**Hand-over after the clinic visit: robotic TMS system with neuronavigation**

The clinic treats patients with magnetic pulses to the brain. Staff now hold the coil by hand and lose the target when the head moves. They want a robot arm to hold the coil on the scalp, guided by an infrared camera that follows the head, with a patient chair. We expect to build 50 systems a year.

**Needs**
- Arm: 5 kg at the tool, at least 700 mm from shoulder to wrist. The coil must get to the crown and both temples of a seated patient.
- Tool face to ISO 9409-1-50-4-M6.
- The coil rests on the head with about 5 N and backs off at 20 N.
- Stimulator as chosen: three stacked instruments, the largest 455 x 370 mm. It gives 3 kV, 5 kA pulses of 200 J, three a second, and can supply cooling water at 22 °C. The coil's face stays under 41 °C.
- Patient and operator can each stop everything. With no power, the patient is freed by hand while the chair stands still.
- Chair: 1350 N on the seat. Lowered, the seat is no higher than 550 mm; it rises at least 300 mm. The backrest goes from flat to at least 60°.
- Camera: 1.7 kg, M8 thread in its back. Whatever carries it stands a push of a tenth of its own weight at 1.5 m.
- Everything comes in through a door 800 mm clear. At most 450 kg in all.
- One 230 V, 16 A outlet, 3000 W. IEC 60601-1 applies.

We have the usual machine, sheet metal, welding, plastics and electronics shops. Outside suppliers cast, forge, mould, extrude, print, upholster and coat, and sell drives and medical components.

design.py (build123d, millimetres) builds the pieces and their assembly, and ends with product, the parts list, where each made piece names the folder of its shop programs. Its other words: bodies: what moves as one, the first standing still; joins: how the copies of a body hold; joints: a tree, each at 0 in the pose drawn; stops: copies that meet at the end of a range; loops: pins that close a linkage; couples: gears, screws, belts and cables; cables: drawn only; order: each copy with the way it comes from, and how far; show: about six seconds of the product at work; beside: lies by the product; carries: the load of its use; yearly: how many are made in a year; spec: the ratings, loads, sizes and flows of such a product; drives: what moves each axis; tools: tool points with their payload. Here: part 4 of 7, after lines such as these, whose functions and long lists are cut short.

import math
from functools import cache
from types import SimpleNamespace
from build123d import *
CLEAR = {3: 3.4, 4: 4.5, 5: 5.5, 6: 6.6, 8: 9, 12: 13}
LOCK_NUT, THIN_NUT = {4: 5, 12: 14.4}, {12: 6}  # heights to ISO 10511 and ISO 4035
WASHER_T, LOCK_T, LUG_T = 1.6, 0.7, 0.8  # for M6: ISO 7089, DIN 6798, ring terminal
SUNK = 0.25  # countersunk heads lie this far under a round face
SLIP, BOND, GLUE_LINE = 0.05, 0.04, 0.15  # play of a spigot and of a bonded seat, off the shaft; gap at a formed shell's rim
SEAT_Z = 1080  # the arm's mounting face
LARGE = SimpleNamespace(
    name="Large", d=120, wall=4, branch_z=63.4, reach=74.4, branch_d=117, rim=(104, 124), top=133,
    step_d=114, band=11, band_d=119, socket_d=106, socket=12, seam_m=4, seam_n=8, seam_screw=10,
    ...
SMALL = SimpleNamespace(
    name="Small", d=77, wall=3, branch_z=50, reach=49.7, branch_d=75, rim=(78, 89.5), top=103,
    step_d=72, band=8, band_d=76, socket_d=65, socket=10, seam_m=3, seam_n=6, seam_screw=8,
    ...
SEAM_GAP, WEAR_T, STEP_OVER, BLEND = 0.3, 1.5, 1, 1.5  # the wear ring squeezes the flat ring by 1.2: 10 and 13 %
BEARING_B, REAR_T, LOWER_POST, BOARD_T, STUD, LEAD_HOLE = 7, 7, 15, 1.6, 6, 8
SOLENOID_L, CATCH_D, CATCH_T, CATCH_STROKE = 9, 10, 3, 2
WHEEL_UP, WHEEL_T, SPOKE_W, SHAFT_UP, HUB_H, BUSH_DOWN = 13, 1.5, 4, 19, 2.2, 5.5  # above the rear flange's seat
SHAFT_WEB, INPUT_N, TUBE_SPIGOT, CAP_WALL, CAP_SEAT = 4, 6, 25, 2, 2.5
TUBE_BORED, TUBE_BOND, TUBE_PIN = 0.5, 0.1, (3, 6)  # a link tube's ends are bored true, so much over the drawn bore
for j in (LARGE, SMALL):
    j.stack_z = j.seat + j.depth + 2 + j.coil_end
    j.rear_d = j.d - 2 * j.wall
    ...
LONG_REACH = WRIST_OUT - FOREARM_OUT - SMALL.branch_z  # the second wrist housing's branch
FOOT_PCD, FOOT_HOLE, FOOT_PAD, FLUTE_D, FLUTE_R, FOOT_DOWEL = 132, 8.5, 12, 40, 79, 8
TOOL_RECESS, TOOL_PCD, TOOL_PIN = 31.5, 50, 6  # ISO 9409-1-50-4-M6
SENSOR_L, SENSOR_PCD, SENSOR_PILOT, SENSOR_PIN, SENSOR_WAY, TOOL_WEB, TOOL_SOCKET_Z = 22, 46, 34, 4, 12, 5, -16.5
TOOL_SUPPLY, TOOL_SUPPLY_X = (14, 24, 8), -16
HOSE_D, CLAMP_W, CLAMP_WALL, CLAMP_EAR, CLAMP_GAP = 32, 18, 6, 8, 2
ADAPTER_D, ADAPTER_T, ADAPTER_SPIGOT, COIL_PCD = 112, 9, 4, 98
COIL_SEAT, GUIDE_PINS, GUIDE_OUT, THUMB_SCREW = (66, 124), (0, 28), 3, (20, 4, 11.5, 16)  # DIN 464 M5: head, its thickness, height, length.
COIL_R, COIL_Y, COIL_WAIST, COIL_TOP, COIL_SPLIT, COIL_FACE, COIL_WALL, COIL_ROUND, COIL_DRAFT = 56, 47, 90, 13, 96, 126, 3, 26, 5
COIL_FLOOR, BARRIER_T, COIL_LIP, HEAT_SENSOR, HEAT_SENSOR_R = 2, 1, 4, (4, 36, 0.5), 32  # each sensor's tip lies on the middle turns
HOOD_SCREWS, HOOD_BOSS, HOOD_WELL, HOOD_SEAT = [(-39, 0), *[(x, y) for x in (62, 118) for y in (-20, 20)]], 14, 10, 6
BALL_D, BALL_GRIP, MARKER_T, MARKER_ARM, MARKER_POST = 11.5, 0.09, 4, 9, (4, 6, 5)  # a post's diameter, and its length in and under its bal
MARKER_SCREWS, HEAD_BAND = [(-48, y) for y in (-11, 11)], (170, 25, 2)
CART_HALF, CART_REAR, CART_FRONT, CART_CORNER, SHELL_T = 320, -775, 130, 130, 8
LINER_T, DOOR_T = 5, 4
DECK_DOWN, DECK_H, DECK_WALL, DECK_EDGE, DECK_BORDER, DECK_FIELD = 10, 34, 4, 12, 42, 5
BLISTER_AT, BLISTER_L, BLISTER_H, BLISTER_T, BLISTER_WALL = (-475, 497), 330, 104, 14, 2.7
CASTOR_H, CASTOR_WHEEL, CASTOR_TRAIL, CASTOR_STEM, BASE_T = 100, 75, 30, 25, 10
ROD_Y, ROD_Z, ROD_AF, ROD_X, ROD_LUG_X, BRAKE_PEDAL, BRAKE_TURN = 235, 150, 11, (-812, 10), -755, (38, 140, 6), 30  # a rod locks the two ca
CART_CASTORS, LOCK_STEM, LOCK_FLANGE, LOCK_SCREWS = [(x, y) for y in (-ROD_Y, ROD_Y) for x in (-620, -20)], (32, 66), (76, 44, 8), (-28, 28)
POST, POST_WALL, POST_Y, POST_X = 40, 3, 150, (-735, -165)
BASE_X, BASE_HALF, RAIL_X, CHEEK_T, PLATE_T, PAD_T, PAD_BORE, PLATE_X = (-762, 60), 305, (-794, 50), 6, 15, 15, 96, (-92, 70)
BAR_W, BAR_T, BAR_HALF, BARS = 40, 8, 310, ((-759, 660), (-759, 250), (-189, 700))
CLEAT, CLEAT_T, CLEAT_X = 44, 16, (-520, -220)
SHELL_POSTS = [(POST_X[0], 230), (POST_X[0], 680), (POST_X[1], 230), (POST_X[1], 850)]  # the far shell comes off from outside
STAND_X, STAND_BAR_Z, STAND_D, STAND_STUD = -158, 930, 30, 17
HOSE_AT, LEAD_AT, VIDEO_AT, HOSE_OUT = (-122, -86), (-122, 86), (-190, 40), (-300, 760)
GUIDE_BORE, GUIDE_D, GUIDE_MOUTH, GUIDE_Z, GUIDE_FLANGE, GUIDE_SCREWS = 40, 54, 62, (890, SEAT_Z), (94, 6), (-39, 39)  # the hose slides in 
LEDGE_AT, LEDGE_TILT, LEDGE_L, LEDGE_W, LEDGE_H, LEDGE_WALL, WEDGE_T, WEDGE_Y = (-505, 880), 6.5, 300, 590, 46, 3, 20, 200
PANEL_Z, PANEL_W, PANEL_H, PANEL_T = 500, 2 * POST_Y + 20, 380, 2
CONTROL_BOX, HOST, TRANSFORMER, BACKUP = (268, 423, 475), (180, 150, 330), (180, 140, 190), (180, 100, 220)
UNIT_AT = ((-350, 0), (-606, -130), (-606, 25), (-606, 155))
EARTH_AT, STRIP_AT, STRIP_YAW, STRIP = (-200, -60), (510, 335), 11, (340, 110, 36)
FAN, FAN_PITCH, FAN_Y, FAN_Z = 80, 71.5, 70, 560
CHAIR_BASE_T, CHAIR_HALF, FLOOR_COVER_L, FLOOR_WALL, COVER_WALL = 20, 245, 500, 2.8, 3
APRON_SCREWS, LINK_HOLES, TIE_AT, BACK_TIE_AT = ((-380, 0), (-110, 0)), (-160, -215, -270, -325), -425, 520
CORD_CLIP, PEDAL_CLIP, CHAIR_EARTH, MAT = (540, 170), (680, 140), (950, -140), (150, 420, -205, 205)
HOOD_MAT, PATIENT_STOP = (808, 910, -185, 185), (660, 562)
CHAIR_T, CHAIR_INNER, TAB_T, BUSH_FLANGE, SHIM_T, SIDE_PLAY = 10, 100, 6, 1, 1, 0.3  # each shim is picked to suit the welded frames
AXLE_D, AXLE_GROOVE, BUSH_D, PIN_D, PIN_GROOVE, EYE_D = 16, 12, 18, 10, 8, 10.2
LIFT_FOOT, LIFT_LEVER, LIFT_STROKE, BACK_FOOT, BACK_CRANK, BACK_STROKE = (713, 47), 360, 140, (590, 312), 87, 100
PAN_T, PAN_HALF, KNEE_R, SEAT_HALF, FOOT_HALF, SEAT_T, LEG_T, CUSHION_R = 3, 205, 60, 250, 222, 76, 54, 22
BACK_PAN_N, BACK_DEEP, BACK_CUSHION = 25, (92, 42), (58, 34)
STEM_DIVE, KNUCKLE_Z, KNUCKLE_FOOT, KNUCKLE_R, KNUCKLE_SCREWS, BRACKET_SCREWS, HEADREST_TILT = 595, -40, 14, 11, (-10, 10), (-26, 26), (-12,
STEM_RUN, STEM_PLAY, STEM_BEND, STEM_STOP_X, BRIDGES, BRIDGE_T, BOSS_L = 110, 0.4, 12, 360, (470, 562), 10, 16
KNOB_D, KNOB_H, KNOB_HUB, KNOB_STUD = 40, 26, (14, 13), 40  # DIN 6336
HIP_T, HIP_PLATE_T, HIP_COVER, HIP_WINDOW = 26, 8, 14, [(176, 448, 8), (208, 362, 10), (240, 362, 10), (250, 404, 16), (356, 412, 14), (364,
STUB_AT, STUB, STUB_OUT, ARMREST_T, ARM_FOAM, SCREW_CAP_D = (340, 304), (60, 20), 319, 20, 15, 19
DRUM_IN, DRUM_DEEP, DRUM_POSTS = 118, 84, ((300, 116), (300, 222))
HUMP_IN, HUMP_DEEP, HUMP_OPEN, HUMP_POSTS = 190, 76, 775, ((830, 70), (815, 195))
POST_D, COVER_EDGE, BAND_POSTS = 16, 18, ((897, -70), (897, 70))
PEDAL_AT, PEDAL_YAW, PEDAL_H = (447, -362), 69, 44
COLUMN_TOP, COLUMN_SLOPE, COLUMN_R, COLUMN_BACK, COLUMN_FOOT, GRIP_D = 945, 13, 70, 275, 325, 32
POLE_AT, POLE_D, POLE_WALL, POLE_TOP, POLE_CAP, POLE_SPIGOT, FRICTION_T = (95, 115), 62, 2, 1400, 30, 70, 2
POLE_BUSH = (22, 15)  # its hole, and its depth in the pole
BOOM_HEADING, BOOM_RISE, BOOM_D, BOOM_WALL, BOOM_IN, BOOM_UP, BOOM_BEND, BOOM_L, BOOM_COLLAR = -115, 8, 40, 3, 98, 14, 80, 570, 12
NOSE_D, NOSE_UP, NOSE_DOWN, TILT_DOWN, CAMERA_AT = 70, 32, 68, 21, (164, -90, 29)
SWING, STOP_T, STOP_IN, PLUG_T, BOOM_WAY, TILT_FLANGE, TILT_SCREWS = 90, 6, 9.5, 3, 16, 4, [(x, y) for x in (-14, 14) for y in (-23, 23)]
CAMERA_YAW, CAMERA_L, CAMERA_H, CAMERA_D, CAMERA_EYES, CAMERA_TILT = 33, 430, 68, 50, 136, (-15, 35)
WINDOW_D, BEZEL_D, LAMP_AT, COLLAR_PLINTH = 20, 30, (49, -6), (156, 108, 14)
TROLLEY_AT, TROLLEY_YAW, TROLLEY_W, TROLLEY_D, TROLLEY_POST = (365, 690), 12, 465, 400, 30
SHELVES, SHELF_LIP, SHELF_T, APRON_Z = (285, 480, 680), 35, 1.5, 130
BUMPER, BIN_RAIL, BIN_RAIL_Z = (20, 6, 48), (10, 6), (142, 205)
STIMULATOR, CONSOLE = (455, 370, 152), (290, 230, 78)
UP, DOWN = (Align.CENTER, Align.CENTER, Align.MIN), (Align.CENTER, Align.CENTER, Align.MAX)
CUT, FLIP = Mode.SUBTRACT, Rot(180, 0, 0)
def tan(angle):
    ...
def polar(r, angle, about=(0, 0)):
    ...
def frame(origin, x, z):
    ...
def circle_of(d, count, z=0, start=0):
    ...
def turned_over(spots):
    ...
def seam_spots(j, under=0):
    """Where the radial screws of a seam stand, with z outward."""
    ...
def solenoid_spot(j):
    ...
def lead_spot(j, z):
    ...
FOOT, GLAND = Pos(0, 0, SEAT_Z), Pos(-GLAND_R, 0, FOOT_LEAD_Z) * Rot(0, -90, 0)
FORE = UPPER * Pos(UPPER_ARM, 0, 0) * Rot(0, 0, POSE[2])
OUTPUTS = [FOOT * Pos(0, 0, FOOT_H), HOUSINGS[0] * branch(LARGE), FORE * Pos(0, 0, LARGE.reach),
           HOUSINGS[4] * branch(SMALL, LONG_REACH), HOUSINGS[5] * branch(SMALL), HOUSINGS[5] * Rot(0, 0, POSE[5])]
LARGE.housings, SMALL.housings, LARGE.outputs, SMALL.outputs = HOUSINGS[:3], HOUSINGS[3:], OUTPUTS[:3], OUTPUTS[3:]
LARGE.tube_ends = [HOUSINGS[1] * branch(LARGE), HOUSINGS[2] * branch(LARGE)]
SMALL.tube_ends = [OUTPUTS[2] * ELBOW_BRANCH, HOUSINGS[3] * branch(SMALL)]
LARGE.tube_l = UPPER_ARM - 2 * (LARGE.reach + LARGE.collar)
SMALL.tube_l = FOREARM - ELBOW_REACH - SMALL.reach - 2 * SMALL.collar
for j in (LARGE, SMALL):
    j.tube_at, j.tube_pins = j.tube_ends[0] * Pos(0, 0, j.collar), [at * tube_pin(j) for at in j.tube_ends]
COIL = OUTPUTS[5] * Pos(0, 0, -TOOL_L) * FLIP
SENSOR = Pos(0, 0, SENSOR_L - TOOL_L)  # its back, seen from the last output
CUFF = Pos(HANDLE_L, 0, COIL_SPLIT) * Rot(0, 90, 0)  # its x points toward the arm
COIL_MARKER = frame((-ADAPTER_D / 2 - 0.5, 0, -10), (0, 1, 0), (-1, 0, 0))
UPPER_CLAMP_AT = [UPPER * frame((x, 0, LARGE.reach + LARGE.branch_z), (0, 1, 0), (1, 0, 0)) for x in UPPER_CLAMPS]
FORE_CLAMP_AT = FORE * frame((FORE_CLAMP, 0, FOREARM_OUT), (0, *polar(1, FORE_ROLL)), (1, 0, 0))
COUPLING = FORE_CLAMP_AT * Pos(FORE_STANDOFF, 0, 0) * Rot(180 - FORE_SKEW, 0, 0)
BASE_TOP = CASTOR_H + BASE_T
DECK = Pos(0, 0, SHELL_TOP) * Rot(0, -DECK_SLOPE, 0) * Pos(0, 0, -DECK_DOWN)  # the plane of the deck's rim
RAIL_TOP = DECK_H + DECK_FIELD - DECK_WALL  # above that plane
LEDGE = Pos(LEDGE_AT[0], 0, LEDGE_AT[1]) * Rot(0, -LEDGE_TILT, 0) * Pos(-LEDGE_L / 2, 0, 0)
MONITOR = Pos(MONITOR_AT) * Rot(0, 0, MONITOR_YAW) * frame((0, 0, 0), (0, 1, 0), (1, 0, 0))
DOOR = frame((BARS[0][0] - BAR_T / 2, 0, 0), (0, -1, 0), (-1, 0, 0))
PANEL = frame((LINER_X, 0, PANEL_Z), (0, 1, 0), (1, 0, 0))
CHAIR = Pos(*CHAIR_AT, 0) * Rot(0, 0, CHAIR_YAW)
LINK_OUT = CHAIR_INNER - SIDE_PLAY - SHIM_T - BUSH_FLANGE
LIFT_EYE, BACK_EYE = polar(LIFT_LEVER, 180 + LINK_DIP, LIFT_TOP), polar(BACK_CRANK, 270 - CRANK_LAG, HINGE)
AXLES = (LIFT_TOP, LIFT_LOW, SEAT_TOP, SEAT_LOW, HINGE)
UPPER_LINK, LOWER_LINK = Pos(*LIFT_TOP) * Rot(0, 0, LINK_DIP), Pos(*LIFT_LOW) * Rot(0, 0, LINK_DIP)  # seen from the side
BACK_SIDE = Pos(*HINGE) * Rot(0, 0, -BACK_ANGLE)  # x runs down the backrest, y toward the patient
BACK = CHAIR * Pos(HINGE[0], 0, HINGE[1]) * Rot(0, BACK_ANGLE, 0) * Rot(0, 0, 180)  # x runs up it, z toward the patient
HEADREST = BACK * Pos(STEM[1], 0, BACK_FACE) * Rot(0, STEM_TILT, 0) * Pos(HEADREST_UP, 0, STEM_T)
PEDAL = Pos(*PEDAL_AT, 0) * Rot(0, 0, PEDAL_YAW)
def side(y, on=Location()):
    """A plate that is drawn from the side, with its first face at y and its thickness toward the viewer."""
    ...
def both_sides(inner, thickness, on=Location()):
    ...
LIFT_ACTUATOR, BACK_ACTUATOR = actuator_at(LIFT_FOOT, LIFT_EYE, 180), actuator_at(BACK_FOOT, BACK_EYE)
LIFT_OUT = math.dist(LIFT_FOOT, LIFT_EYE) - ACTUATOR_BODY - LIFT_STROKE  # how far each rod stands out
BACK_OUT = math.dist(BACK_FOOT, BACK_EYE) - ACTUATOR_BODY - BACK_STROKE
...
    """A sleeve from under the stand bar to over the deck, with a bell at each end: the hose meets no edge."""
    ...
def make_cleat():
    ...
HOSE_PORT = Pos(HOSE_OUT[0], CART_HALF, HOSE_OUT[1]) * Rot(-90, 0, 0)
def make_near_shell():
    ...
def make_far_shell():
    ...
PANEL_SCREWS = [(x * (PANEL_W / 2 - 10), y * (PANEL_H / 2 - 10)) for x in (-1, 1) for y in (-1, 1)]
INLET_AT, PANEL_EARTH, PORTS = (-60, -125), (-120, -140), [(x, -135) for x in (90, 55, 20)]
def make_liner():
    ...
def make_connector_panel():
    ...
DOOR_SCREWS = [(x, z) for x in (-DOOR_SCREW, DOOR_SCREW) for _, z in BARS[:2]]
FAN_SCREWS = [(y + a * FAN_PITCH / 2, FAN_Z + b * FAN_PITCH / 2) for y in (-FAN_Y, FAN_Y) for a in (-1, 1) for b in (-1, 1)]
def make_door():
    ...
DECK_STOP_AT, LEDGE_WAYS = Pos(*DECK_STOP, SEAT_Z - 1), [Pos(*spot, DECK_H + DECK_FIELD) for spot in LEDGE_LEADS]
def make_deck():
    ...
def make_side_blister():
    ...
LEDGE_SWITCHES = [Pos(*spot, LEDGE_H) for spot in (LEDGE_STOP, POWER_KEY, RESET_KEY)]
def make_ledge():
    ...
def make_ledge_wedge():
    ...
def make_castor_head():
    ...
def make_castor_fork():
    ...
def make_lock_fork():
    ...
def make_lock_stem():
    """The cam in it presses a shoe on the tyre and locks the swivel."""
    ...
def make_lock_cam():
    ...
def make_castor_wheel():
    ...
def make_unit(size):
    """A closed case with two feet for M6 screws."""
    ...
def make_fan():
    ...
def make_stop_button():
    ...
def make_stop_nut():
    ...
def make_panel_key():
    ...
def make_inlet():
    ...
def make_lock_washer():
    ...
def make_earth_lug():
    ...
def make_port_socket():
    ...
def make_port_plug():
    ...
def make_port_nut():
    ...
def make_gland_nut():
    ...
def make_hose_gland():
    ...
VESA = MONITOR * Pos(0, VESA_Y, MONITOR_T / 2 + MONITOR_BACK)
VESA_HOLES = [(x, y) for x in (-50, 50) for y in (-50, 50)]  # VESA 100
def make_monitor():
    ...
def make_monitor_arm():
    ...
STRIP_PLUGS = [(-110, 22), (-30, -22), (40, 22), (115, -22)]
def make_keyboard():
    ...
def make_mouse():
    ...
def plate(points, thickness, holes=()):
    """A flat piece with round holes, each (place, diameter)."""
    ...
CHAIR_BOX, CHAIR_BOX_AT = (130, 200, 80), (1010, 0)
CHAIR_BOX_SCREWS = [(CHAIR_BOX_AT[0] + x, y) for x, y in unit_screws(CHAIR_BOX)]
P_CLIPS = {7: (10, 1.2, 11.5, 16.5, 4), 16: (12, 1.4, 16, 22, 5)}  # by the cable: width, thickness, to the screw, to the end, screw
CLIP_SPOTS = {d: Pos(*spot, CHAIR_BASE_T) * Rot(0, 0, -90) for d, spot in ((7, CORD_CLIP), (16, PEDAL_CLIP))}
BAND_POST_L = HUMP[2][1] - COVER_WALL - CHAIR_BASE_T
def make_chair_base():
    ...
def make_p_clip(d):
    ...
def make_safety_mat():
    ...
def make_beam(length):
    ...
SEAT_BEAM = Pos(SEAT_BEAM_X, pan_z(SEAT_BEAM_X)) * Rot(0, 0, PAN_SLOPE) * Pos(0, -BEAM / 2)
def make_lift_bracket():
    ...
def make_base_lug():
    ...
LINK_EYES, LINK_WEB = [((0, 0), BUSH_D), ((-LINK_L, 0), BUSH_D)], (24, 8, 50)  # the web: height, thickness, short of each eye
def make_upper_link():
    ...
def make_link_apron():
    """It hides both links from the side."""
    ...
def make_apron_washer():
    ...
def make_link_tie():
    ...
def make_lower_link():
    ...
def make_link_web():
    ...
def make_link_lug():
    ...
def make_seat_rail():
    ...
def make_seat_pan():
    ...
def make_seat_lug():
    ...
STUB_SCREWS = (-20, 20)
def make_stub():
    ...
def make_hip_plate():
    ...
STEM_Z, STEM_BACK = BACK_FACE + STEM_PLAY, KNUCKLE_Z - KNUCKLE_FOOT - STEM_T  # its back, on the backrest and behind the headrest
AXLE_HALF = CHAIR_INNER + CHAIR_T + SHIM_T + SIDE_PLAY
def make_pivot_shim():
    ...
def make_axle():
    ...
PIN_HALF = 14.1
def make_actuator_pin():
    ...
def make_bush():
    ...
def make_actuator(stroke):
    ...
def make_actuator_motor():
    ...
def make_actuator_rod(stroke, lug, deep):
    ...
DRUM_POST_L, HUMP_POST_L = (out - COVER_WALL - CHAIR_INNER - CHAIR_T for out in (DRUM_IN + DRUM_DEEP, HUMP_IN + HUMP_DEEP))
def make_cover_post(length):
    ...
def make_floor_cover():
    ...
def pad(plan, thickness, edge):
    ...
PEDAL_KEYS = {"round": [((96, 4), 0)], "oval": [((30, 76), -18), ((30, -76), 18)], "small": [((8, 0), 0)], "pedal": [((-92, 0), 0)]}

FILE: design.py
def make_pole_bush():
    """It shuts the pole's foot. The camera's lead passes it with its plug."""
    (way_in, deep), seat = POLE_BUSH, POLE_D / 2 - POLE_WALL - 0.1
    with BuildPart() as bush:
        revolve(section([(way_in / 2, -3, 1.2), (POLE_D / 2, -3, 1), (POLE_D / 2, 0), (seat, 0), (seat, deep, -0.7), (seat - 2, deep), (seat - 2, 0), (way_in / 2, 0, 1.2)]), Axis.Z)
    return bush.part


@cache
def make_pole_collar():
    with BuildPart() as collar:
        revolve(section([(0, -20), (52, -20), (47, 24, 14), (POLE_D / 2, 34), (0, 34)]), Axis.Z)
        top, (across, along, high) = Rot(COLUMN_SLOPE, 0, 0), COLLAR_PLINTH
        add(top * pad(box_plan(-across / 2, across / 2, -along / 2, along / 2, 24), high, 5))
        split(bisect_by=Plane(top), keep=Keep.TOP)
        Cylinder(POLE_D / 2 + 0.3, POLE_D * 2, mode=CUT)
        with Locations(top):
            Cylinder(POLE_D / 2 + 7, 6, align=UP, mode=CUT)  # room for the weld
    return collar.part


def pole_cap_profile():
    spigot, hole = POLE_D / 2 - POLE_WALL - 0.15, BOOM_D / 2 + 0.15
    return [(hole, -POLE_SPIGOT, -0.4), (spigot, -POLE_SPIGOT, -0.8), (spigot, 0), (POLE_D / 2, 0, -1), (POLE_D / 2, POLE_CAP, -2), (hole, POLE_CAP, -0.8)]


SWIVEL_SCREW = Rot(0, 0, 90) * Pos(BOOM_D / 2, 0, POLE_CAP / 2) * Rot(0, 90, 0)


@cache
def make_pole_cap():
    with BuildPart() as cap:
        revolve(section(pole_cap_profile()), Axis.Z)
        with Locations(SWIVEL_SCREW * Pos(0, 0, 12)):
            bore(8, 13)  # M8
    return cap.part


@cache
def make_swivel_screw():
    with BuildPart() as screw:
        revolve(section([(0, 3.6), (1.9, 3.6), (1.9, 1.9), (4, 1.9, -0.75), (4, 10, -0.75), (0, 10)]), Axis.Z)
        key_socket(5, 10, 3)
    return screw.part


@cache
def make_swivel_tip():
    with BuildPart() as tip:
        revolve(section([(0, 0), (1.9, 0, -0.3), (1.9, 3.6), (0, 3.6)]), Axis.Z)
    return tip.part


@cache
def make_swivel_stop(outer):
    """One turns with the boom and one stands in the pole: they keep the lead from being wound up."""
    with BuildPart() as stop:
        with BuildSketch():
            Circle(outer)
            Circle(STOP_IN, mode=CUT)
            Polygon((0, 0), polar(2 * outer, (SWING - 180) / 2), polar(2 * outer, (180 - SWING) / 2), align=None, mode=Mode.INTERSECT)
        extrude(amount=STOP_T)
    return stop.part


def make_boom_stop():
    return make_swivel_stop(BOOM_D / 2 - 2)


def make_pole_stop():
    return make_swivel_stop(POLE_D / 2 - POLE_WALL - 2)


def make_boom_plug():
    return ring(BOOM_WAY, BOOM_D - 2, 0, PLUG_T)


def make_friction_washer():
    return ring(BOOM_D + 0.6, BOOM_D + 12, -FRICTION_T, 0)


def boom_collar_profile():
    return box_plan(BOOM_D / 2 + 0.1, BOOM_D / 2 + 6, 0, BOOM_COLLAR, -0.5)


@cache
def make_boom_collar():
    with BuildPart() as collar:
        revolve(section(boom_collar_profile()), Axis.Z)
    return collar.part


@cache
def make_boom():
    corner, end = BOOM_UP + BOOM_BEND * tan((90 - BOOM_RISE) / 2), (BOOM * Pos(BOOM_L, 0, 0)).position
    with BuildPart() as boom:
        with BuildSketch(Plane.XY.offset(-BOOM_IN)):
            Circle(BOOM_D / 2)
            Circle(BOOM_D / 2 - BOOM_WALL, mode=CUT)
        sweep(path=Plane.XZ * Wire(edges_through([(0, -BOOM_IN), (0, corner, BOOM_BEND), (end.X, end.Z)], False)))
    return boom.part


@cache
def make_boom_nose():
    with BuildPart() as nose:
        revolve(section([(0, -NOSE_DOWN), (NOSE_D / 2, -NOSE_DOWN, 4), (NOSE_D / 2, NOSE_UP, 22), (0, NOSE_UP)]), Axis.Z)
        with Locations(Pos(-70, 0, 0) * Rot(0, -90, 0)):
            Cylinder(BOOM_D / 2 + 5, 70, align=DOWN)
            bore(BOOM_D + 0.3, 80)
            bore(BOOM_D - 12, 100)
        with Locations(NOSE_WAY * Pos(0, 0, NOSE_D)):
            bore(BOOM_WAY, NOSE_D)  # the camera's lead
        with Locations(*[Rot(0, 0, CAMERA_YAW) * Pos(x, y, -NOSE_DOWN) * FLIP for x, y in TILT_SCREWS]):
            bore(7, 11)  # for heat-set inserts
    return nose.part


@cache
def make_tilt_head():
    with BuildPart() as head:
        with Locations(Rot(0, 90, 0)):
            Cylinder(16, 32)
            Cylinder(6, 50, align=UP)
        Box(30, 28, TILT_DOWN, align=UP)
        with Locations((0, 0, TILT_DOWN)):
            Cylinder(NOSE_D / 2 - 2, TILT_FLANGE, align=DOWN)
        with Locations(*[(x, y, TILT_DOWN) for x, y in TILT_SCREWS]):
            bore(CLEAR[6], TILT_FLANGE)
    return head.part


@cache
def make_tilt_cradle():
    x, y, z = CAMERA_AT
    back = y + CAMERA_D / 2
    with BuildPart() as cradle:
        with Locations(Pos(16.1, 0, 0) * Rot(0, 90, 0)):
            Cylinder(16, x + 14 - 16.1, align=UP)
        extrude(strip([(0, -6), (back, -6, 14), (back, z + 20)][::-1], 8, Plane.YZ.offset(x - 16)), 28)
        with Locations(Pos(x, back + 1, z) * Rot(90, 0, 0)):
            Cylinder(4, 10, align=UP)
        with Locations(Rot(0, 90, 0)):
            Cylinder(6.03, 50.2, align=UP, mode=CUT)
    return cradle.part


@cache
def make_camera():
    with BuildPart() as camera:
        Box(CAMERA_L, CAMERA_D, CAMERA_H)
        fillet(camera.edges().filter_by(Axis.Y), 30)
        fillet(camera.faces().filter_by(Axis.Y).edges(), 6)
        with Locations(*[Pos(k * CAMERA_EYES, -CAMERA_D / 2 - 1, 0) * Rot(90, 0, 0) for k in (-1, 0, 1)]):
            Cone(BEZEL_D / 2, BEZEL_D / 2 - 1, 1, align=DOWN)
            bore(WINDOW_D, 5)
        with Locations(Pos(LAMP_AT[0], -CAMERA_D / 2, LAMP_AT[1]) * Rot(90, 0, 0)):
            bore(5, 2)  # status lamp
        with Locations(Pos(0, CAMERA_D / 2, 0) * Rot(-90, 0, 0)):
            bore(8, 11)
    return camera.part


@cache
def make_camera_window():
    with BuildPart() as window:
        Cylinder(WINDOW_D / 2, 3, align=UP)
    return window.part


# ---------------------------------------------------------------- trolley
TROLLEY_IN = TROLLEY_W - 2 * TROLLEY_POST
BIN_RAIL_L = TROLLEY_IN - 4


@cache
def make_trolley_base():
    x, y = TROLLEY_CASTORS[-1]
    quarter = [(x - 75, y - 14, 20), (x - 26, y + 28, 16), (x + 28, y + 28, 24), (x + 28, y - 26, 16), (x - 34, y - 70, 20)]
    half = [*quarter, *[(a, -b, r) for a, b, r in quarter[::-1]]]
    with BuildPart() as base:
        add(plate([*half, *[(-a, b, r) for a, b, r in half[::-1]]], BASE_T, [(spot, CLEAR[12]) for spot in TROLLEY_CASTORS]))
        extrude(outline(box_plan(80 - x - 10, x - 70, 60 - y, y - 60, 30)), BASE_T, mode=CUT)
    return base.part


def make_trolley_post():
    return square_tube(TROLLEY_POST, 2, SHELVES[-1] - BASE_TOP)


def shelf_path():
    return [(TROLLEY_D / 2 - 8, -SHELF_LIP), (TROLLEY_D / 2 - 8, 0, 2 * SHELF_T), (8 - TROLLEY_D / 2, 0, 2 * SHELF_T), (8 - TROLLEY_D / 2, -SHELF_LIP)]


def bin_path():
    high = SHELVES[0] - SHELF_LIP - 6 - APRON_Z
    return [(10 - TROLLEY_D / 2, high), (10 - TROLLEY_D / 2, 0, 2 * SHELF_T), (TROLLEY_D / 2 - 10, 0, 2 * SHELF_T), (TROLLEY_D / 2 - 10, high)]


@cache
def make_trolley_shelf():
    with BuildPart() as tray:
        extrude(strip(shelf_path(), SHELF_T), TROLLEY_IN / 2, both=True)
    return tray.part


@cache
def make_trolley_bin():
    with BuildPart() as tray:
        extrude(strip(bin_path(), SHELF_T), TROLLEY_IN / 2, both=True)
    return tray.part


@cache
def make_bin_rail():
    with BuildPart() as rail:
        Box(BIN_RAIL_L, *BIN_RAIL[::-1], align=(Align.CENTER, Align.MAX, Align.CENTER))
    return rail.part


@cache
def make_bumper():
    with BuildPart() as bumper:
        Box(*BUMPER, align=(Align.CENTER, Align.MAX, Align.MAX))
        fillet(bumper.edges().group_by(Axis.Y)[0], 3)
    return bumper.part


@cache
def make_stimulator():
    w, d, h = STIMULATOR
    with BuildPart() as case:
        with Locations((0, 0, 8)):
            Box(w, d, h - 8, align=UP)
        fillet(case.edges().filter_by(Axis.Z), 22)
        chamfer(case.edges().group_by(Axis.Z)[-1], 5)
        with GridLocations(w - 110, d - 90, 2, 2):
            Cylinder(14, 8, align=UP)
        with Locations((-w / 2 + 130, -d / 2, 30)):
            Box(40, 4, 12, mode=CUT)  # display
        with Locations(*[Pos(x * (w / 2 - 32), -d / 2, h - 22) * Rot(90, 0, 0) for x in (-1, 1)]):
            bore(12, 3)  # the front's screws
        with Locations((0, -d / 2 - 86, h + 28)):
            Sphere(104, mode=CUT)  # dip in the front's top edge
    return case.part


@cache
def make_console():
    w, d, h = CONSOLE
    with BuildPart() as console:
        extrude(outline([(-d / 2, 0), (d / 2, 0), (d / 2, h, 10), (-d / 2, h - 34, 10)], Plane.YZ), w / 2, both=True)
        with Locations(*[(x, 40, h - 22) for x in (-60, 0)]):
            Cylinder(14, 24, align=UP)  # knobs
    return console.part


@cache
def make_power_brick():
    with BuildPart() as brick:
        Box(135, 60, 36, align=UP)
        fillet(brick.edges().filter_by(Axis.Z), 6)
    return brick.part


# ---------------------------------------------------------------- where the copies stand
def each(frames, spots):
    return [at * spot for at in frames for spot in spots]


def across(spot, y):
    """A place on the chair's side, with z outward."""
    return CHAIR * Pos(spot[0], y, spot[1]) * Rot(90 if y <= 0 else -90, 0, 0)


def both_ways(spots, y):
    return [across(spot, way * y) for way in (-1, 1) for spot in spots]


for j in (LARGE, SMALL):
    j.motors, j.bearings = each(j.housings, [Pos(0, 0, j.stack_z)]), each(j.housings, [Pos(0, 0, j.rear)])
    j.reducers, j.reducer_outputs = (each(frames, [Pos(0, 0, j.seat) * FLIP]) for frames in (j.housings, j.outputs))
    j.seams = j.outputs + j.tube_ends
    j.reducer_screws = each(j.housings, turned_over(circle_of(j.flange_pcd, j.flange_n, j.seat - j.flange_t)))
    j.output_screws = each(j.outputs, turned_over(circle_of(j.output_pcd, j.output_n, -j.output_web)))
    j.input_screws = each(j.housings, circle_of(j.input_pcd, INPUT_N, j.input_z + SHAFT_WEB))
    j.rear_screws = each(j.housings, circle_of(j.rear_pcd, 3, j.rear + REAR_T, j.rear_start))
    j.lower_posts, j.upper_posts, j.cap_screws = (each(j.housings, circle_of(j.post_pcd, j.post_n, z, j.post_start)) for z in (j.rear + REAR_T, j.board_z + BOARD_T, j.post_top + CAP_SEAT))
    j.solenoids = each(j.housings, [solenoid_spot(j)])
    j.wheels = each(j.housings, [Rot(0, 0, j.solenoid_at + 180 / j.spokes) * Pos(0, 0, j.rear + WHEEL_UP)])
    j.wave_springs = each(j.housings, [Pos(0, 0, j.spring_z + k * j.spring[2]) for k in range(j.springs)])
    j.clamps = UPPER_CLAMP_AT if j is LARGE else [FORE_CLAMP_AT]
    j.clamp_halves = each(j.clamps, [Location(), FLIP])
CLAMP_SCREWS = [at for j in (LARGE, SMALL) for at in each(j.clamps, clamp_screws(j))]
CLAMP_NUTS = [at * Pos(0, 0, -2 * CLAMP_EAR) * FLIP * Rot(0, 0, 30) for at in CLAMP_SCREWS]
RED_NUT = 5  # the one by the elbow opens by hand
HOSE_LOOP = [(476, -238, 62), (525, -256, 69), (576, -241, 86), (610, -188, 115), (613, -128, 141), (604, -96, 151), (597, -72, 152)]  # from the forearm to the coil
HOSE_TIES = [FORE * frame(HOSE_LOOP[k], Vector(0, 0, 1).cross(run), run) for k in (1, 5) for run in [Vector(HOSE_LOOP[k + 1]) - Vector(HOSE_LOOP[k - 1])]]
STOPS, KEYS = [(LEDGE * LEDGE_SWITCHES[0], LEDGE_WALL), (DECK_STOP_AT, DECK_WALL)], each([LEDGE], LEDGE_SWITCHES[1:])
PORT_SPOTS = [PANEL * Pos(*spot, PANEL_T) for spot in PORTS]
CLEATS = [*[Pos(x, y, BASE_TOP) for x, y in LOW_CLEATS],
          *[frame((x + way * BAR_T / 2, -CLEAT_Y, z), (0, 1, 0), (way, 0, 0)) for (x, z), way in zip(BARS, (1, 1, -1))]]
SHELL_SPOTS = [Pos(x, CART_HALF, z) * Rot(-90, 0, 0) for x, z in SHELL_POSTS]
EARTHS = [Pos(*EARTH_AT, BASE_TOP) * Rot(0, 0, 90), PANEL * Pos(PANEL_EARTH) * FLIP, CHAIR * Pos(*CHAIR_EARTH, CHAIR_BASE_T)]
EARTH_LUGS = [at * Pos(0, 0, LOCK_T) for at in EARTHS]
PIN_SPOTS = (LIFT_FOOT, LIFT_EYE, BACK_FOOT, BACK_EYE)
RAIL_OUT = CHAIR_INNER + CHAIR_T
COVER_SCREWS = both_ways(HUMP_POSTS, HUMP_IN + HUMP_DEEP) + both_ways(DRUM_POSTS, DRUM_IN + DRUM_DEEP)
ARMREST_SCREWS = both_ways([(STUB_AT[0] + x, STUB_AT[1]) for x in STUB_SCREWS], STUB_OUT + ARMREST_T)
APRON_SPOTS = both_ways([tuple((UPPER_LINK * Pos(spot)).position) for spot in APRON_SCREWS], LINK_OUT)
HIP_Y = SEAT_HALF + 1 + HIP_T  # where its two pads meet
POLE_END, BOOM_END = POLE * Pos(0, 0, POLE_TOP), SWIVEL * Pos(0, 0, -BOOM_IN - PLUG_T)
STACK = [TROLLEY * Pos(0, 0, SHELVES[-1] + k * STIMULATOR[2]) for k in range(3)]
KEYBOARD, MOUSE, BRICK = LEDGE * Pos(10, 50, LEDGE_H), LEDGE * Pos(10, -230, LEDGE_H), TROLLEY * Pos(-10, -150, SHELVES[0])
BAND, POINTER = TROLLEY * Pos(-105, 40, SHELVES[1]), TROLLEY * Pos(110, 110, SHELVES[1])
MARKER_FRAMES = {"coil": COIL * COIL_MARKER, "head": BAND * HEAD_MARKER, "pointer": POINTER}
KNUCKLE, KNOB, PALM = HEADREST * Pos(0, 0, KNUCKLE_Z), BACK * Pos(BRIDGES[1], 0, STEM_Z - KNOB_STUD) * FLIP, side(STUB_OUT, CHAIR) * Pos(PATIENT_STOP)
SHIM_Y = (CHAIR_INNER - (SHIM_T + SIDE_PLAY) / 2, RAIL_OUT + (SHIM_T + SIDE_PLAY) / 2)  # between link and frame, and under the clip

SOCKETS = Pos(*STRIP_AT, 0) * Rot(0, 0, STRIP_YAW)
PLUGS = [SOCKETS * Pos(x, y, STRIP[2]) for x, y in STRIP_PLUGS]


def clip_screw(d):
    return CHAIR * CLIP_SPOTS[d] * Pos(P_CLIPS[d][2], 0, 2 * P_CLIPS[d][1] + 0.2)


def pedal_keys(kind):
    return [PEDAL * Pos(*spot, PEDAL_H - 3) * Rot(0, 0, turn) for spot, turn in PEDAL_KEYS[kind]]


if __name__ == "__main__":
    assembly = Compound(children=[
        Pos(0, 0, CASTOR_H) * make_cart_base(),  # Cart base-1
        *[at * make_lock_stem() for at in LOCK_CASTORS],  # Lock castor stem
        *[at * Pos(0, 0, ROD_Z - CASTOR_H) * make_lock_cam() for at in LOCK_CASTORS],  # Lock castor cam
        *[at * Rot(0, 0, 180) * make_lock_fork() for at in LOCK_CASTORS],  # Lock castor fork
        *[at * Rot(0, 0, 180) * make_castor_wheel() for at in LOCK_CASTORS],  # Lock castor wheel
        *[at * Pos(x, 0, BASE_T) * make_cap_screw(6, 16) for at in LOCK_CASTORS for x in LOCK_SCREWS],  # Castor screw
        *[at * frame((ROD_LUG_X, 0, 0), (0, 1, 0), (1, 0, 0)) * make_brake_lug() for at in RODS],  # Brake lug
        *[at * make_brake_rod() for at in RODS],  # Brake rod
        *[at * Pos(ROD_X[0], 0, ROD_AF / 2) * make_brake_pedal() for at in RODS],  # Brake pedal
        *[at * Pos(0, 0, -ROD_AF / 2 - 10) * make_dowel(3, 20) for at in each(RODS, ROD_PINS)],  # Rod pin
        *[at * make_castor_head() for at in CASTORS],  # Castor head
        *[at * make_castor_fork() for at in CASTORS],  # Castor fork
        *[at * make_castor_wheel() for at in CASTORS],  # Castor wheel
        *[at * Pos(0, 0, BASE_T) * make_lock_nut(12) for at in CASTORS],  # Castor nut
        *[Pos(POST_X[0], y, BASE_TOP) * make_rear_post() for y in (-POST_Y, POST_Y)],  # Rear post
        *[Pos(POST_X[1], y, BASE_TOP) * make_front_post() for y in (-POST_Y, POST_Y)],  # Front post
        *[DECK * frame((RAIL_X[0], y, RAIL_TOP - POST / 2), (0, 1, 0), (1, 0, 0)) * make_top_rail() for y in (-POST_Y, POST_Y)],  # Top rail
        *[frame((x, 0, z), (0, 1, 0), (1, 0, 0)) * make_cross_bar() for x, z in BARS],  # Cross bar
        *[at * make_cheek() for at in both_sides(CHEEK_IN, CHEEK_T)],  # Cheek
        Pos(STAND_X, 0, STAND_BAR_Z) * make_stand_bar(),  # Stand bar-1
        Pos(HOSE_AT) * make_hose_guide(),  # Hose guide-1
        *[Pos(HOSE_AT) * Pos(x, 0, GUIDE_SEAT - GUIDE_FLANGE[1]) * FLIP * make_button_screw(5, 16) for x in GUIDE_SCREWS],  # Guide screw
        Pos(0, 0, PLATE_Z) * make_arm_plate(),  # Arm plate-1
        Pos(0, 0, SEAT_Z - PAD_T) * make_arm_pad(),  # Arm pad-1
        *[at * Pos(0, 0, -SHELL_T - SHELL_POST_L) * make_cover_post(SHELL_POST_L) for at in SHELL_SPOTS],  # Shell post
        *[PANEL * Pos(*spot, -LINER_T - PANEL_POST_L) * make_cover_post(PANEL_POST_L) for spot in PANEL_SCREWS],  # Panel post
        *[at * make_cleat() for at in CLEATS],  # Cleat
        *[at * Pos(0, 0, CLEAT_T) * make_washer() for at in CLEATS],  # Cleat washer
        *[at * Pos(0, 0, CLEAT_T + WASHER_T) * make_cap_screw(6, 25) for at in CLEATS],  # Cleat screw
        Pos(*UNIT_AT[0], BASE_TOP) * make_unit(CONTROL_BOX),  # Control box-1
        Pos(*UNIT_AT[1], BASE_TOP) * make_unit(HOST),  # Host computer-1
        Pos(*UNIT_AT[2], BASE_TOP) * make_unit(TRANSFORMER),  # Transformer-1
        Pos(*UNIT_AT[3], BASE_TOP) * make_unit(BACKUP),  # Backup supply-1
        *[Pos(x, y, BASE_TOP + 3) * make_button_screw(6, 12) for x, y in UNIT_SCREWS],  # Unit screw
        *[at * make_lock_washer() for at in EARTHS],  # Earth lock washer
        *[at * make_earth_lug() for at in EARTH_LUGS],  # Earth lug
        *[at * make_button_screw(6, 12) for at in (EARTH_LUGS[0] * Pos(0, 0, LUG_T), PANEL * Pos(*PANEL_EARTH, PANEL_T), EARTH_LUGS[2] * Pos(0, 0, LUG_T))],  # Earth screw
        EARTH_LUGS[1] * Pos(0, 0, LUG_T) * make_nut(6),  # Earth nut-1
        PORT_SPOTS[0] * make_port_socket(),  # Camera socket-1
        PORT_SPOTS[1] * make_port_socket(),  # Stimulator socket-1
        PORT_SPOTS[2] * make_port_socket(),  # Chair socket-1
        *[at * Pos(0, 0, -PANEL_T) * make_port_nut() for at in PORT_SPOTS],  # Socket nut
        PORT_SPOTS[0] * make_port_plug(),  # Camera plug-1
        PORT_SPOTS[1] * make_port_plug(),  # Stimulator plug-1
        PORT_SPOTS[2] * make_port_plug(),  # Chair plug-1
        Location() * make_near_shell(),  # Near shell-1
        Location() * make_far_shell(),  # Far shell-1
        *[at * make_button_screw(5, 16) for at in SHELL_SPOTS],  # Shell screw
        HOSE_PORT * make_hose_gland(),  # Hose gland-1
        HOSE_PORT * Pos(0, 0, -SHELL_T) * make_gland_nut(),  # Gland nut-1
        side(-CART_HALF - GLUE_LINE) * Pos(BLISTER_AT) * make_side_blister(),  # Side blister-1
        Pos(BLISTER_AT[0], CART_HALF + GLUE_LINE, BLISTER_AT[1]) * Rot(-90, 0, 0) * make_side_blister(),  # Side blister-2
        side(0) * make_liner(),  # Liner-1
        PANEL * make_connector_panel(),  # Connector panel-1
        *[PANEL * Pos(*spot, PANEL_T) * make_button_screw(5, 16) for spot in PANEL_SCREWS],  # Panel screw
        PANEL * Pos(*INLET_AT, PANEL_T) * make_inlet(),  # Mains inlet-1
        DOOR * make_door(),  # Door-1
        *[DOOR * Pos(*spot, DOOR_T) * make_washer() for spot in DOOR_SCREWS],  # Door washer
        *[DOOR * Pos(*spot, DOOR_T + WASHER_T) * make_button_screw(6, 12) for spot in DOOR_SCREWS],  # Door screw
        *[DOOR * Pos(y, FAN_Z, 0) * make_fan() for y in (-FAN_Y, FAN_Y)],  # Fan
        *[DOOR * Pos(*spot, DOOR_T) * make_button_screw(4, 35) for spot in FAN_SCREWS],  # Fan screw
        *[DOOR * Pos(*spot, -25) * FLIP * make_lock_nut(4) for spot in FAN_SCREWS],  # Fan nut
        *[at * make_stop_button() for at, _ in STOPS],  # Stop button
        *[at * Pos(0, 0, -wall) * make_stop_nut() for at, wall in STOPS],  # Stop nut
        KEYS[0] * make_panel_key(),  # Power key-1
        KEYS[1] * make_panel_key(),  # Reset key-1
        *[at * Pos(0, 0, -LEDGE_WALL) * make_stop_nut() for at in KEYS],  # Key nut
        DECK * make_deck(),  # Deck-1
        *[at * make_ledge_wedge() for at in (*both_sides(WEDGE_Y, WEDGE_T), side(WEDGE_T / 2))],  # Ledge wedge
        LEDGE * make_ledge(),  # Keyboard ledge-1
        KEYBOARD * make_keyboard(),  # Keyboard-1
        MOUSE * make_mouse(),  # Mouse-1
        Location() * make_monitor_arm(),  # Monitor arm-1
        Pos(STAND_X, 0, STAND_BAR_Z - BASE_T) * FLIP * make_nut(12, THIN_NUT[12]),  # Stand nut-1
        MONITOR * make_monitor(),  # Monitor-1
        *[VESA * Pos(*spot, 4) * make_button_screw(4, 12) for spot in VESA_HOLES],  # Monitor screw

        FOOT * make_foot(),  # Arm foot-1
        FOOT * GLAND * make_arm_socket(),  # Arm socket-1
        FOOT * GLAND * make_arm_plug(),  # Arm plug-1
        *[FOOT * at * make_dowel(FOOT_DOWEL, 16) for at in circle_of(FOOT_PCD, 2, -8, 90)],  # Foot dowel
        *[FOOT * at * make_cap_screw(8, 25) for at in circle_of(FOOT_PCD, 4, FOOT_PAD, 45)],  # Foot screw
        *[at * make_housing(LARGE, LARGE.reach) for at in LARGE.housings],  # Large housing
        *[at * make_housing(SMALL, SMALL.reach) for at in SMALL.housings[::2]],  # Small housing

        SMALL.housings[1] * make_housing(SMALL, LONG_REACH),  # Long housing-1
        *[at * make_stator(LARGE) for at in LARGE.motors],  # Large stator
        *[at * make_windings(LARGE) for at in LARGE.motors],  # Large windings
        *[at * make_rotor(LARGE) for at in LARGE.motors],  # Large rotor
        *[at * make_rotor_shaft(LARGE) for at in LARGE.housings],  # Large rotor shaft
        *[at * make_cap_screw(3, 8) for at in LARGE.input_screws],  # Large input screw
        *[at * make_reducer(LARGE) for at in LARGE.reducers],  # Large reducer
        *[at * make_reducer_input(LARGE) for at in LARGE.reducers],  # Large wave generator
        *[at * make_reducer_output(LARGE) for at in LARGE.reducer_outputs],  # Large reducer output
        *[at * make_cap_screw(LARGE.m, LARGE.flange_screw) for at in LARGE.reducer_screws],  # Large reducer screw
        *[at * make_output_flange(LARGE) for at in LARGE.outputs],  # Large output flange
        *[at * make_cap_screw(LARGE.m, LARGE.output_screw) for at in LARGE.output_screws],  # Large output screw
        *[at * make_cable_tube(LARGE) for at in LARGE.outputs],  # Large cable tube
        *[at * make_bearing_ring(LARGE, False) for at in LARGE.bearings],  # Large inner ring
        *[at * make_bearing_ring(LARGE, True) for at in LARGE.bearings],  # Large outer ring
        *[at * make_bearing_balls(LARGE) for at in LARGE.bearings],  # Large ball cage
        *[at * make_rear_flange(LARGE) for at in LARGE.housings],  # Large rear flange
        *[at * make_cap_screw(LARGE.rear_m, LARGE.rear_screw) for at in LARGE.rear_screws],  # Large rear screw
        *[at * make_solenoid(LARGE) for at in LARGE.solenoids],  # Large solenoid
        *[at * make_plunger() for at in LARGE.solenoids],  # Large plunger
        *[at * lead_spot(LARGE, LARGE.rear + REAR_T) * make_lead_bush(LEAD_HOLE, REAR_T) for at in LARGE.housings],  # Large phase bush
        *[at * Pos(0, 0, -LARGE.output_web) * FLIP * make_lead_bush(LARGE.tube[1], 5) for at in LARGE.outputs],  # Large mouth bush
        *[at * make_spring_seat(LARGE) for at in LARGE.housings],  # Large spring seat
        *[at * make_star_wheel(LARGE) for at in LARGE.wheels],  # Large star wheel
        *[at * make_wave_spring(LARGE) for at in LARGE.wave_springs],  # Large wave spring
        *[at * Pos(0, 0, WHEEL_T) * make_circlip(LARGE) for at in LARGE.wheels],  # Large circlip
        *[at * make_code_disc(LARGE) for at in LARGE.housings],  # Large code disc
        *[at * make_tube_bush(LARGE) for at in LARGE.housings],  # Large tube bush
        *[at * make_magnet_ring(LARGE) for at in LARGE.outputs],  # Large magnet ring
        *[at * make_standoff(LOWER_POST) for at in LARGE.lower_posts],  # Large board post
        *[at * Pos(0, 0, LARGE.board_z) * make_drive_board(LARGE) for at in LARGE.housings],  # Large drive board
        *[at * make_standoff(LARGE.upper_post) for at in LARGE.upper_posts],  # Large cap post
        *[at * cap_plane(LARGE).location * make_cap_gasket(LARGE) for at in LARGE.housings],  # Large cap gasket
        *[at * make_cap(LARGE) for at in LARGE.housings],  # Large cap
        *[at * make_cap_screw(3, 6) for at in LARGE.cap_screws],  # Large cap screw
        *[at * make_tube_end(LARGE) for at in LARGE.tube_ends],  # Large tube end
        *[at * make_countersunk_screw(LARGE.seam_m, LARGE.seam_screw) for at in each(LARGE.seams, seam_spots(LARGE, SUNK))],  # Large seam screw
        *[at * Pos(0, 0, SEAM_GAP - WEAR_T) * make_wear_ring(LARGE) for at in LARGE.outputs],  # Large wear ring
        *[at * Pos(0, 0, -LARGE.ring_l) * make_flat_ring(LARGE) for at in LARGE.seams],  # Large flat ring
        *[at * make_stator(SMALL) for at in SMALL.motors],  # Small stator
        *[at * make_windings(SMALL) for at in SMALL.motors],  # Small windings
        *[at * make_rotor(SMALL) for at in SMALL.motors],  # Small rotor
        *[at * make_rotor_shaft(SMALL) for at in SMALL.housings],  # Small rotor shaft
        *[at * make_cap_screw(3, 8) for at in SMALL.input_screws],  # Small input screw
        *[at * make_reducer(SMALL) for at in SMALL.reducers],  # Small reducer
        *[at * make_reducer_input(SMALL) for at in SMALL.reducers],  # Small wave generator
        *[at * make_reducer_output(SMALL) for at in SMALL.reducer_outputs],  # Small reducer output
        *[at * make_cap_screw(SMALL.m, SMALL.flange_screw) for at in SMALL.reducer_screws],  # Small reducer screw
        *[at * make_output_flange(SMALL) for at in SMALL.outputs],  # Small output flange
        *[at * make_cap_screw(SMALL.m, SMALL.output_screw) for at in SMALL.output_screws],  # Small output screw
        *[at * make_cable_tube(SMALL) for at in SMALL.outputs],  # Small cable tube
        *[at * make_bearing_ring(SMALL, False) for at in SMALL.bearings],  # Small inner ring
        *[at * make_bearing_ring(SMALL, True) for at in SMALL.bearings],  # Small outer ring
        *[at * make_bearing_balls(SMALL) for at in SMALL.bearings],  # Small ball cage
        *[at * make_rear_flange(SMALL) for at in SMALL.housings],  # Small rear flange
        *[at * make_cap_screw(SMALL.rear_m, SMALL.rear_screw) for at in SMALL.rear_screws],  # Small rear screw
        *[at * make_solenoid(SMALL) for at in SMALL.solenoids],  # Small solenoid
        *[at * make_plunger() for at in SMALL.solenoids],  # Small plunger
        *[at * lead_spot(SMALL, SMALL.rear + REAR_T) * make_lead_bush(LEAD_HOLE, REAR_T) for at in SMALL.housings],  # Small phase bush
        *[at * Pos(0, 0, -SMALL.output_web) * FLIP * make_lead_bush(SMALL.tube[1], 5) for at in SMALL.outputs],  # Small mouth bush
        *[at * make_spring_seat(SMALL) for at in SMALL.housings],  # Small spring seat
        *[at * make_star_wheel(SMALL) for at in SMALL.wheels],  # Small star wheel
        *[at * make_wave_spring(SMALL) for at in SMALL.wave_springs],  # Small wave spring
        *[at * Pos(0, 0, WHEEL_T) * make_circlip(SMALL) for at in SMALL.wheels],  # Small circlip
        *[at * make_code_disc(SMALL) for at in SMALL.housings],  # Small code disc
        *[at * make_tube_bush(SMALL) for at in SMALL.housings],  # Small tube bush
        *[at * make_magnet_ring(SMALL) for at in SMALL.outputs],  # Small magnet ring
        *[at * make_standoff(LOWER_POST) for at in SMALL.lower_posts],  # Small board post
        *[at * Pos(0, 0, SMALL.board_z) * make_drive_board(SMALL) for at in SMALL.housings],  # Small drive board
        *[at * make_standoff(SMALL.upper_post) for at in SMALL.upper_posts],  # Small cap post
        *[at * cap_plane(SMALL).location * make_cap_gasket(SMALL) for at in SMALL.housings],  # Small cap gasket
        *[at * make_cap(SMALL) for at in SMALL.housings],  # Small cap
        *[at * make_cap_screw(3, 6) for at in SMALL.cap_screws],  # Small cap screw
        *[at * make_tube_end(SMALL) for at in SMALL.tube_ends],  # Small tube end
        *[at * make_countersunk_screw(SMALL.seam_m, SMALL.seam_screw) for at in each(SMALL.seams, seam_spots(SMALL, SUNK))],  # Small seam screw
        *[at * Pos(0, 0, SEAM_GAP - WEAR_T) * make_wear_ring(SMALL) for at in SMALL.outputs],  # Small wear ring
        *[at * Pos(0, 0, -SMALL.ring_l) * make_flat_ring(SMALL) for at in SMALL.seams],  # Small flat ring
        *[at * Pos(0, 0, SOLENOID_L + 0.5) * make_catch_head() for at in LARGE.solenoids + SMALL.solenoids],  # Catch head
        OUTPUTS[2] * make_elbow_adapter(),  # Elbow adapter-1
        LARGE.tube_at * make_link_tube(LARGE),  # Upper arm tube-1
        SMALL.tube_at * make_link_tube(SMALL),  # Forearm tube-1
        *[at * Pos(0, 0, -0.1) * FLIP * make_dowel(*TUBE_PIN) for at in LARGE.tube_pins + SMALL.tube_pins],  # Tube pin
        OUTPUTS[5] * make_tool_flange(),  # Tool flange-1
        OUTPUTS[5] * TOOL_SOCKET * make_tool_socket(),  # Tool socket-1
        OUTPUTS[5] * SENSOR * Pos(TOOL_SUPPLY_X, 0, TOOL_WEB) * make_tool_supply(),  # Tool supply-1
        OUTPUTS[5] * SENSOR * make_force_sensor(),  # Force sensor-1
        OUTPUTS[5] * SENSOR * SENSOR_DOWEL * Pos(0, 0, -TOOL_WEB) * make_dowel(SENSOR_PIN, 2 * TOOL_WEB),  # Sensor dowel-1
        *[OUTPUTS[5] * SENSOR * at * Pos(0, 0, TOOL_WEB) * make_cap_screw(4, 12) for at in SENSOR_SCREWS],  # Sensor screw
        *[at * make_hose_clamp(LARGE) for at in LARGE.clamp_halves],  # Upper arm clamp
        *[at * make_hose_clamp(SMALL) for at in SMALL.clamp_halves],  # Forearm clamp
        *[at * make_cap_screw(4, 25) for at in CLAMP_SCREWS],  # Clamp screw
        *[at * make_nut(4) for k, at in enumerate(CLAMP_NUTS) if k != RED_NUT],  # Clamp nut
        CLAMP_NUTS[RED_NUT] * Rot(0, 0, -30) * make_wing_knob(),  # Clamp knob-1
        COUPLING * make_coupling_tail(),  # Coupling tail-1
        COUPLING * make_coupling(),  # Hose coupling-1
        *[at * make_hose_tie() for at in HOSE_TIES],  # Hose tie
        COIL * make_coil_adapter(),  # Coil adapter-1
        COIL * GUIDE_DOWELS[0] * Pos(0, 0, GUIDE_OUT) * FLIP * make_dowel(TOOL_PIN, 18),  # Tool dowel-1
        COIL * GUIDE_DOWELS[1] * Pos(0, 0, GUIDE_OUT) * FLIP * make_dowel(TOOL_PIN, 12),  # Coil dowel-1
        *[COIL * at * make_countersunk_screw(6, 16) for at in circle_of(TOOL_PCD, 4, ADAPTER_T - SUNK, 45)],  # Tool screw
        COIL * make_coil_marker(),  # Coil marker-1
        *[COIL * Pos(x, y, -MARKER_T) * FLIP * make_button_screw(4, 12) for x, y in MARKER_SCREWS],  # Marker screw
        COIL * make_coil_hood(),  # Coil hood-1
        *[COIL * at * FLIP * make_insert(5) for at in COIL_SCREWS],  # Coil insert
        *[COIL * at * Pos(0, 0, -ADAPTER_T) * FLIP * make_thumb_screw() for at in COIL_SCREWS],  # Coil screw
        *[COIL * at * make_cap_screw(5, 16) for at in HOOD_SEATS],  # Hood screw
        COIL * CUFF * make_hose_cuff(),  # Hose cuff-1
        COIL * make_coil_case(),  # Coil case-1
        *[COIL * at * Pos(0, 0, -HOOD_SEAT) * make_insert(5) for at in HOOD_SEATS],  # Case insert
        COIL * Pos(0, 0, COIL_FACE - COIL_FLOOR - BARRIER_T) * make_coil_barrier(),  # Coil barrier-1
        *[COIL * at * make_winding() for at in WINDINGS],  # Coil winding
        *[COIL * at * make_heat_sensor() for at in HEAT_SENSORS],  # Heat sensor
        COIL * make_coil_resin(),  # Coil resin-1
        COIL * make_cooling_tube(),  # Cooling tube-1

        CHAIR * make_chair_base(),  # Chair base-1
        *[at * make_lift_bracket() for at in both_sides(CHAIR_INNER, CHAIR_T, CHAIR)],  # Lift bracket
        side(TAB_T / 2, CHAIR) * make_base_lug(),  # Base lug-1
        *[at * make_cover_post(HUMP_POST_L) for at in both_ways(HUMP_POSTS, RAIL_OUT)],  # Hood post
        CHAIR * Pos(*CHAIR_BOX_AT, CHAIR_BASE_T) * make_unit(CHAIR_BOX),  # Chair controller-1
        *[CHAIR * Pos(x, y, CHAIR_BASE_T + 3) * make_button_screw(6, 12) for x, y in CHAIR_BOX_SCREWS],  # Controller screw
        *[CHAIR * Pos(x, y, CHAIR_BASE_T) * make_cover_post(BAND_POST_L) for x, y in BAND_POSTS],  # Band post
        CHAIR * CLIP_SPOTS[7] * make_p_clip(7),  # Cord clip-1
        CHAIR * CLIP_SPOTS[16] * make_p_clip(16),  # Lead clip-1
        clip_screw(7) * make_button_screw(4, 12),  # Cord screw-1
        clip_screw(16) * make_button_screw(5, 12),  # Clip screw-1
        CHAIR * make_floor_cover(),  # Floor cover-1
        CHAIR * Pos(0, 0, CHAIR_BASE_T + FLOOR_WALL) * make_safety_mat(),  # Safety mat-1
        *[at * UPPER_LINK * make_upper_link() for at in both_sides(LINK_OUT - CHAIR_T, CHAIR_T, CHAIR)],  # Upper link
        side(0, CHAIR) * UPPER_LINK * Pos(0, LINK_WEB[0], 0) * Rot(-90, 0, 0) * make_link_web(),  # Link web-1
        side(TAB_T / 2, CHAIR) * UPPER_LINK * make_link_lug(),  # Link lug-1
        *[at * LOWER_LINK * make_lower_link() for at in both_sides(LINK_OUT - CHAIR_T, CHAIR_T, CHAIR)],  # Lower link
        side(0, CHAIR) * LOWER_LINK * Pos(TIE_AT, -LINK_WEB[1], 0) * Rot(-90, 0, 0) * make_link_tie(),  # Link tie-1
        side(0, CHAIR) * BACK_SIDE * Pos(-BACK_TIE_AT, BACK_PAN_N - LINK_WEB[1], 0) * Rot(-90, 0, 0) * make_link_tie(),  # Link tie-2
        *[at * UPPER_LINK * make_link_apron() for at in both_sides(LINK_OUT + 1, COVER_WALL, CHAIR)],  # Link apron
        *[at * make_apron_washer() for at in APRON_SPOTS],  # Apron washer
        *[at * Pos(0, 0, 1 + COVER_WALL) * make_button_screw(5, 12) for at in APRON_SPOTS],  # Apron screw
        *[at * make_bush() for spot in AXLES for at in both_ways([spot], LINK_OUT)],  # Pivot bush
        *[across(spot, 0) * make_axle() for spot in AXLES],  # Axle
        *[at * make_clip(AXLE_GROOVE) for spot in AXLES for at in both_ways([spot], AXLE_HALF)],  # Axle clip
        *[at * make_pivot_shim() for spot in AXLES for y in SHIM_Y for at in both_ways([spot], y)],  # Pivot shim
        *[at * make_seat_rail() for at in both_sides(CHAIR_INNER, CHAIR_T, CHAIR)],  # Seat rail
        side(0, CHAIR) * make_seat_pan(),  # Seat pan-1
        side(TAB_T / 2, CHAIR) * make_seat_lug(),  # Seat lug-1
        side(CHAIR_INNER, CHAIR) * SEAT_BEAM * make_beam(2 * CHAIR_INNER),  # Seat beam-1
        *[at * make_stub() for at in both_ways([STUB_AT], RAIL_OUT)],  # Armrest stub
        *[at * make_hip_plate() for at in both_sides(HIP_Y - HIP_PLATE_T / 2, HIP_PLATE_T, CHAIR)],  # Hip plate
        *[at * make_cover_post(DRUM_POST_L) for at in both_ways(DRUM_POSTS, RAIL_OUT)],  # Drum post
        LIFT_ACTUATOR * make_actuator(LIFT_STROKE),  # Lift actuator-1
        LIFT_ACTUATOR * make_actuator_motor(),  # Lift motor-1
        LIFT_ACTUATOR * Pos(0, 0, LIFT_OUT) * make_actuator_rod(LIFT_STROKE, TAB_T, 10.5),  # Lift rod-1
        BACK_ACTUATOR * make_actuator(BACK_STROKE),  # Back actuator-1
        BACK_ACTUATOR * make_actuator_motor(),  # Back motor-1
        BACK_ACTUATOR * Pos(0, 0, BACK_OUT) * make_actuator_rod(BACK_STROKE, CHAIR_T, 16),  # Back rod-1
        *[across(spot, 0) * make_actuator_pin() for spot in PIN_SPOTS],  # Actuator pin
        *[across(spot, -PIN_HALF) * make_clip(PIN_GROOVE) for spot in PIN_SPOTS],  # Pin clip
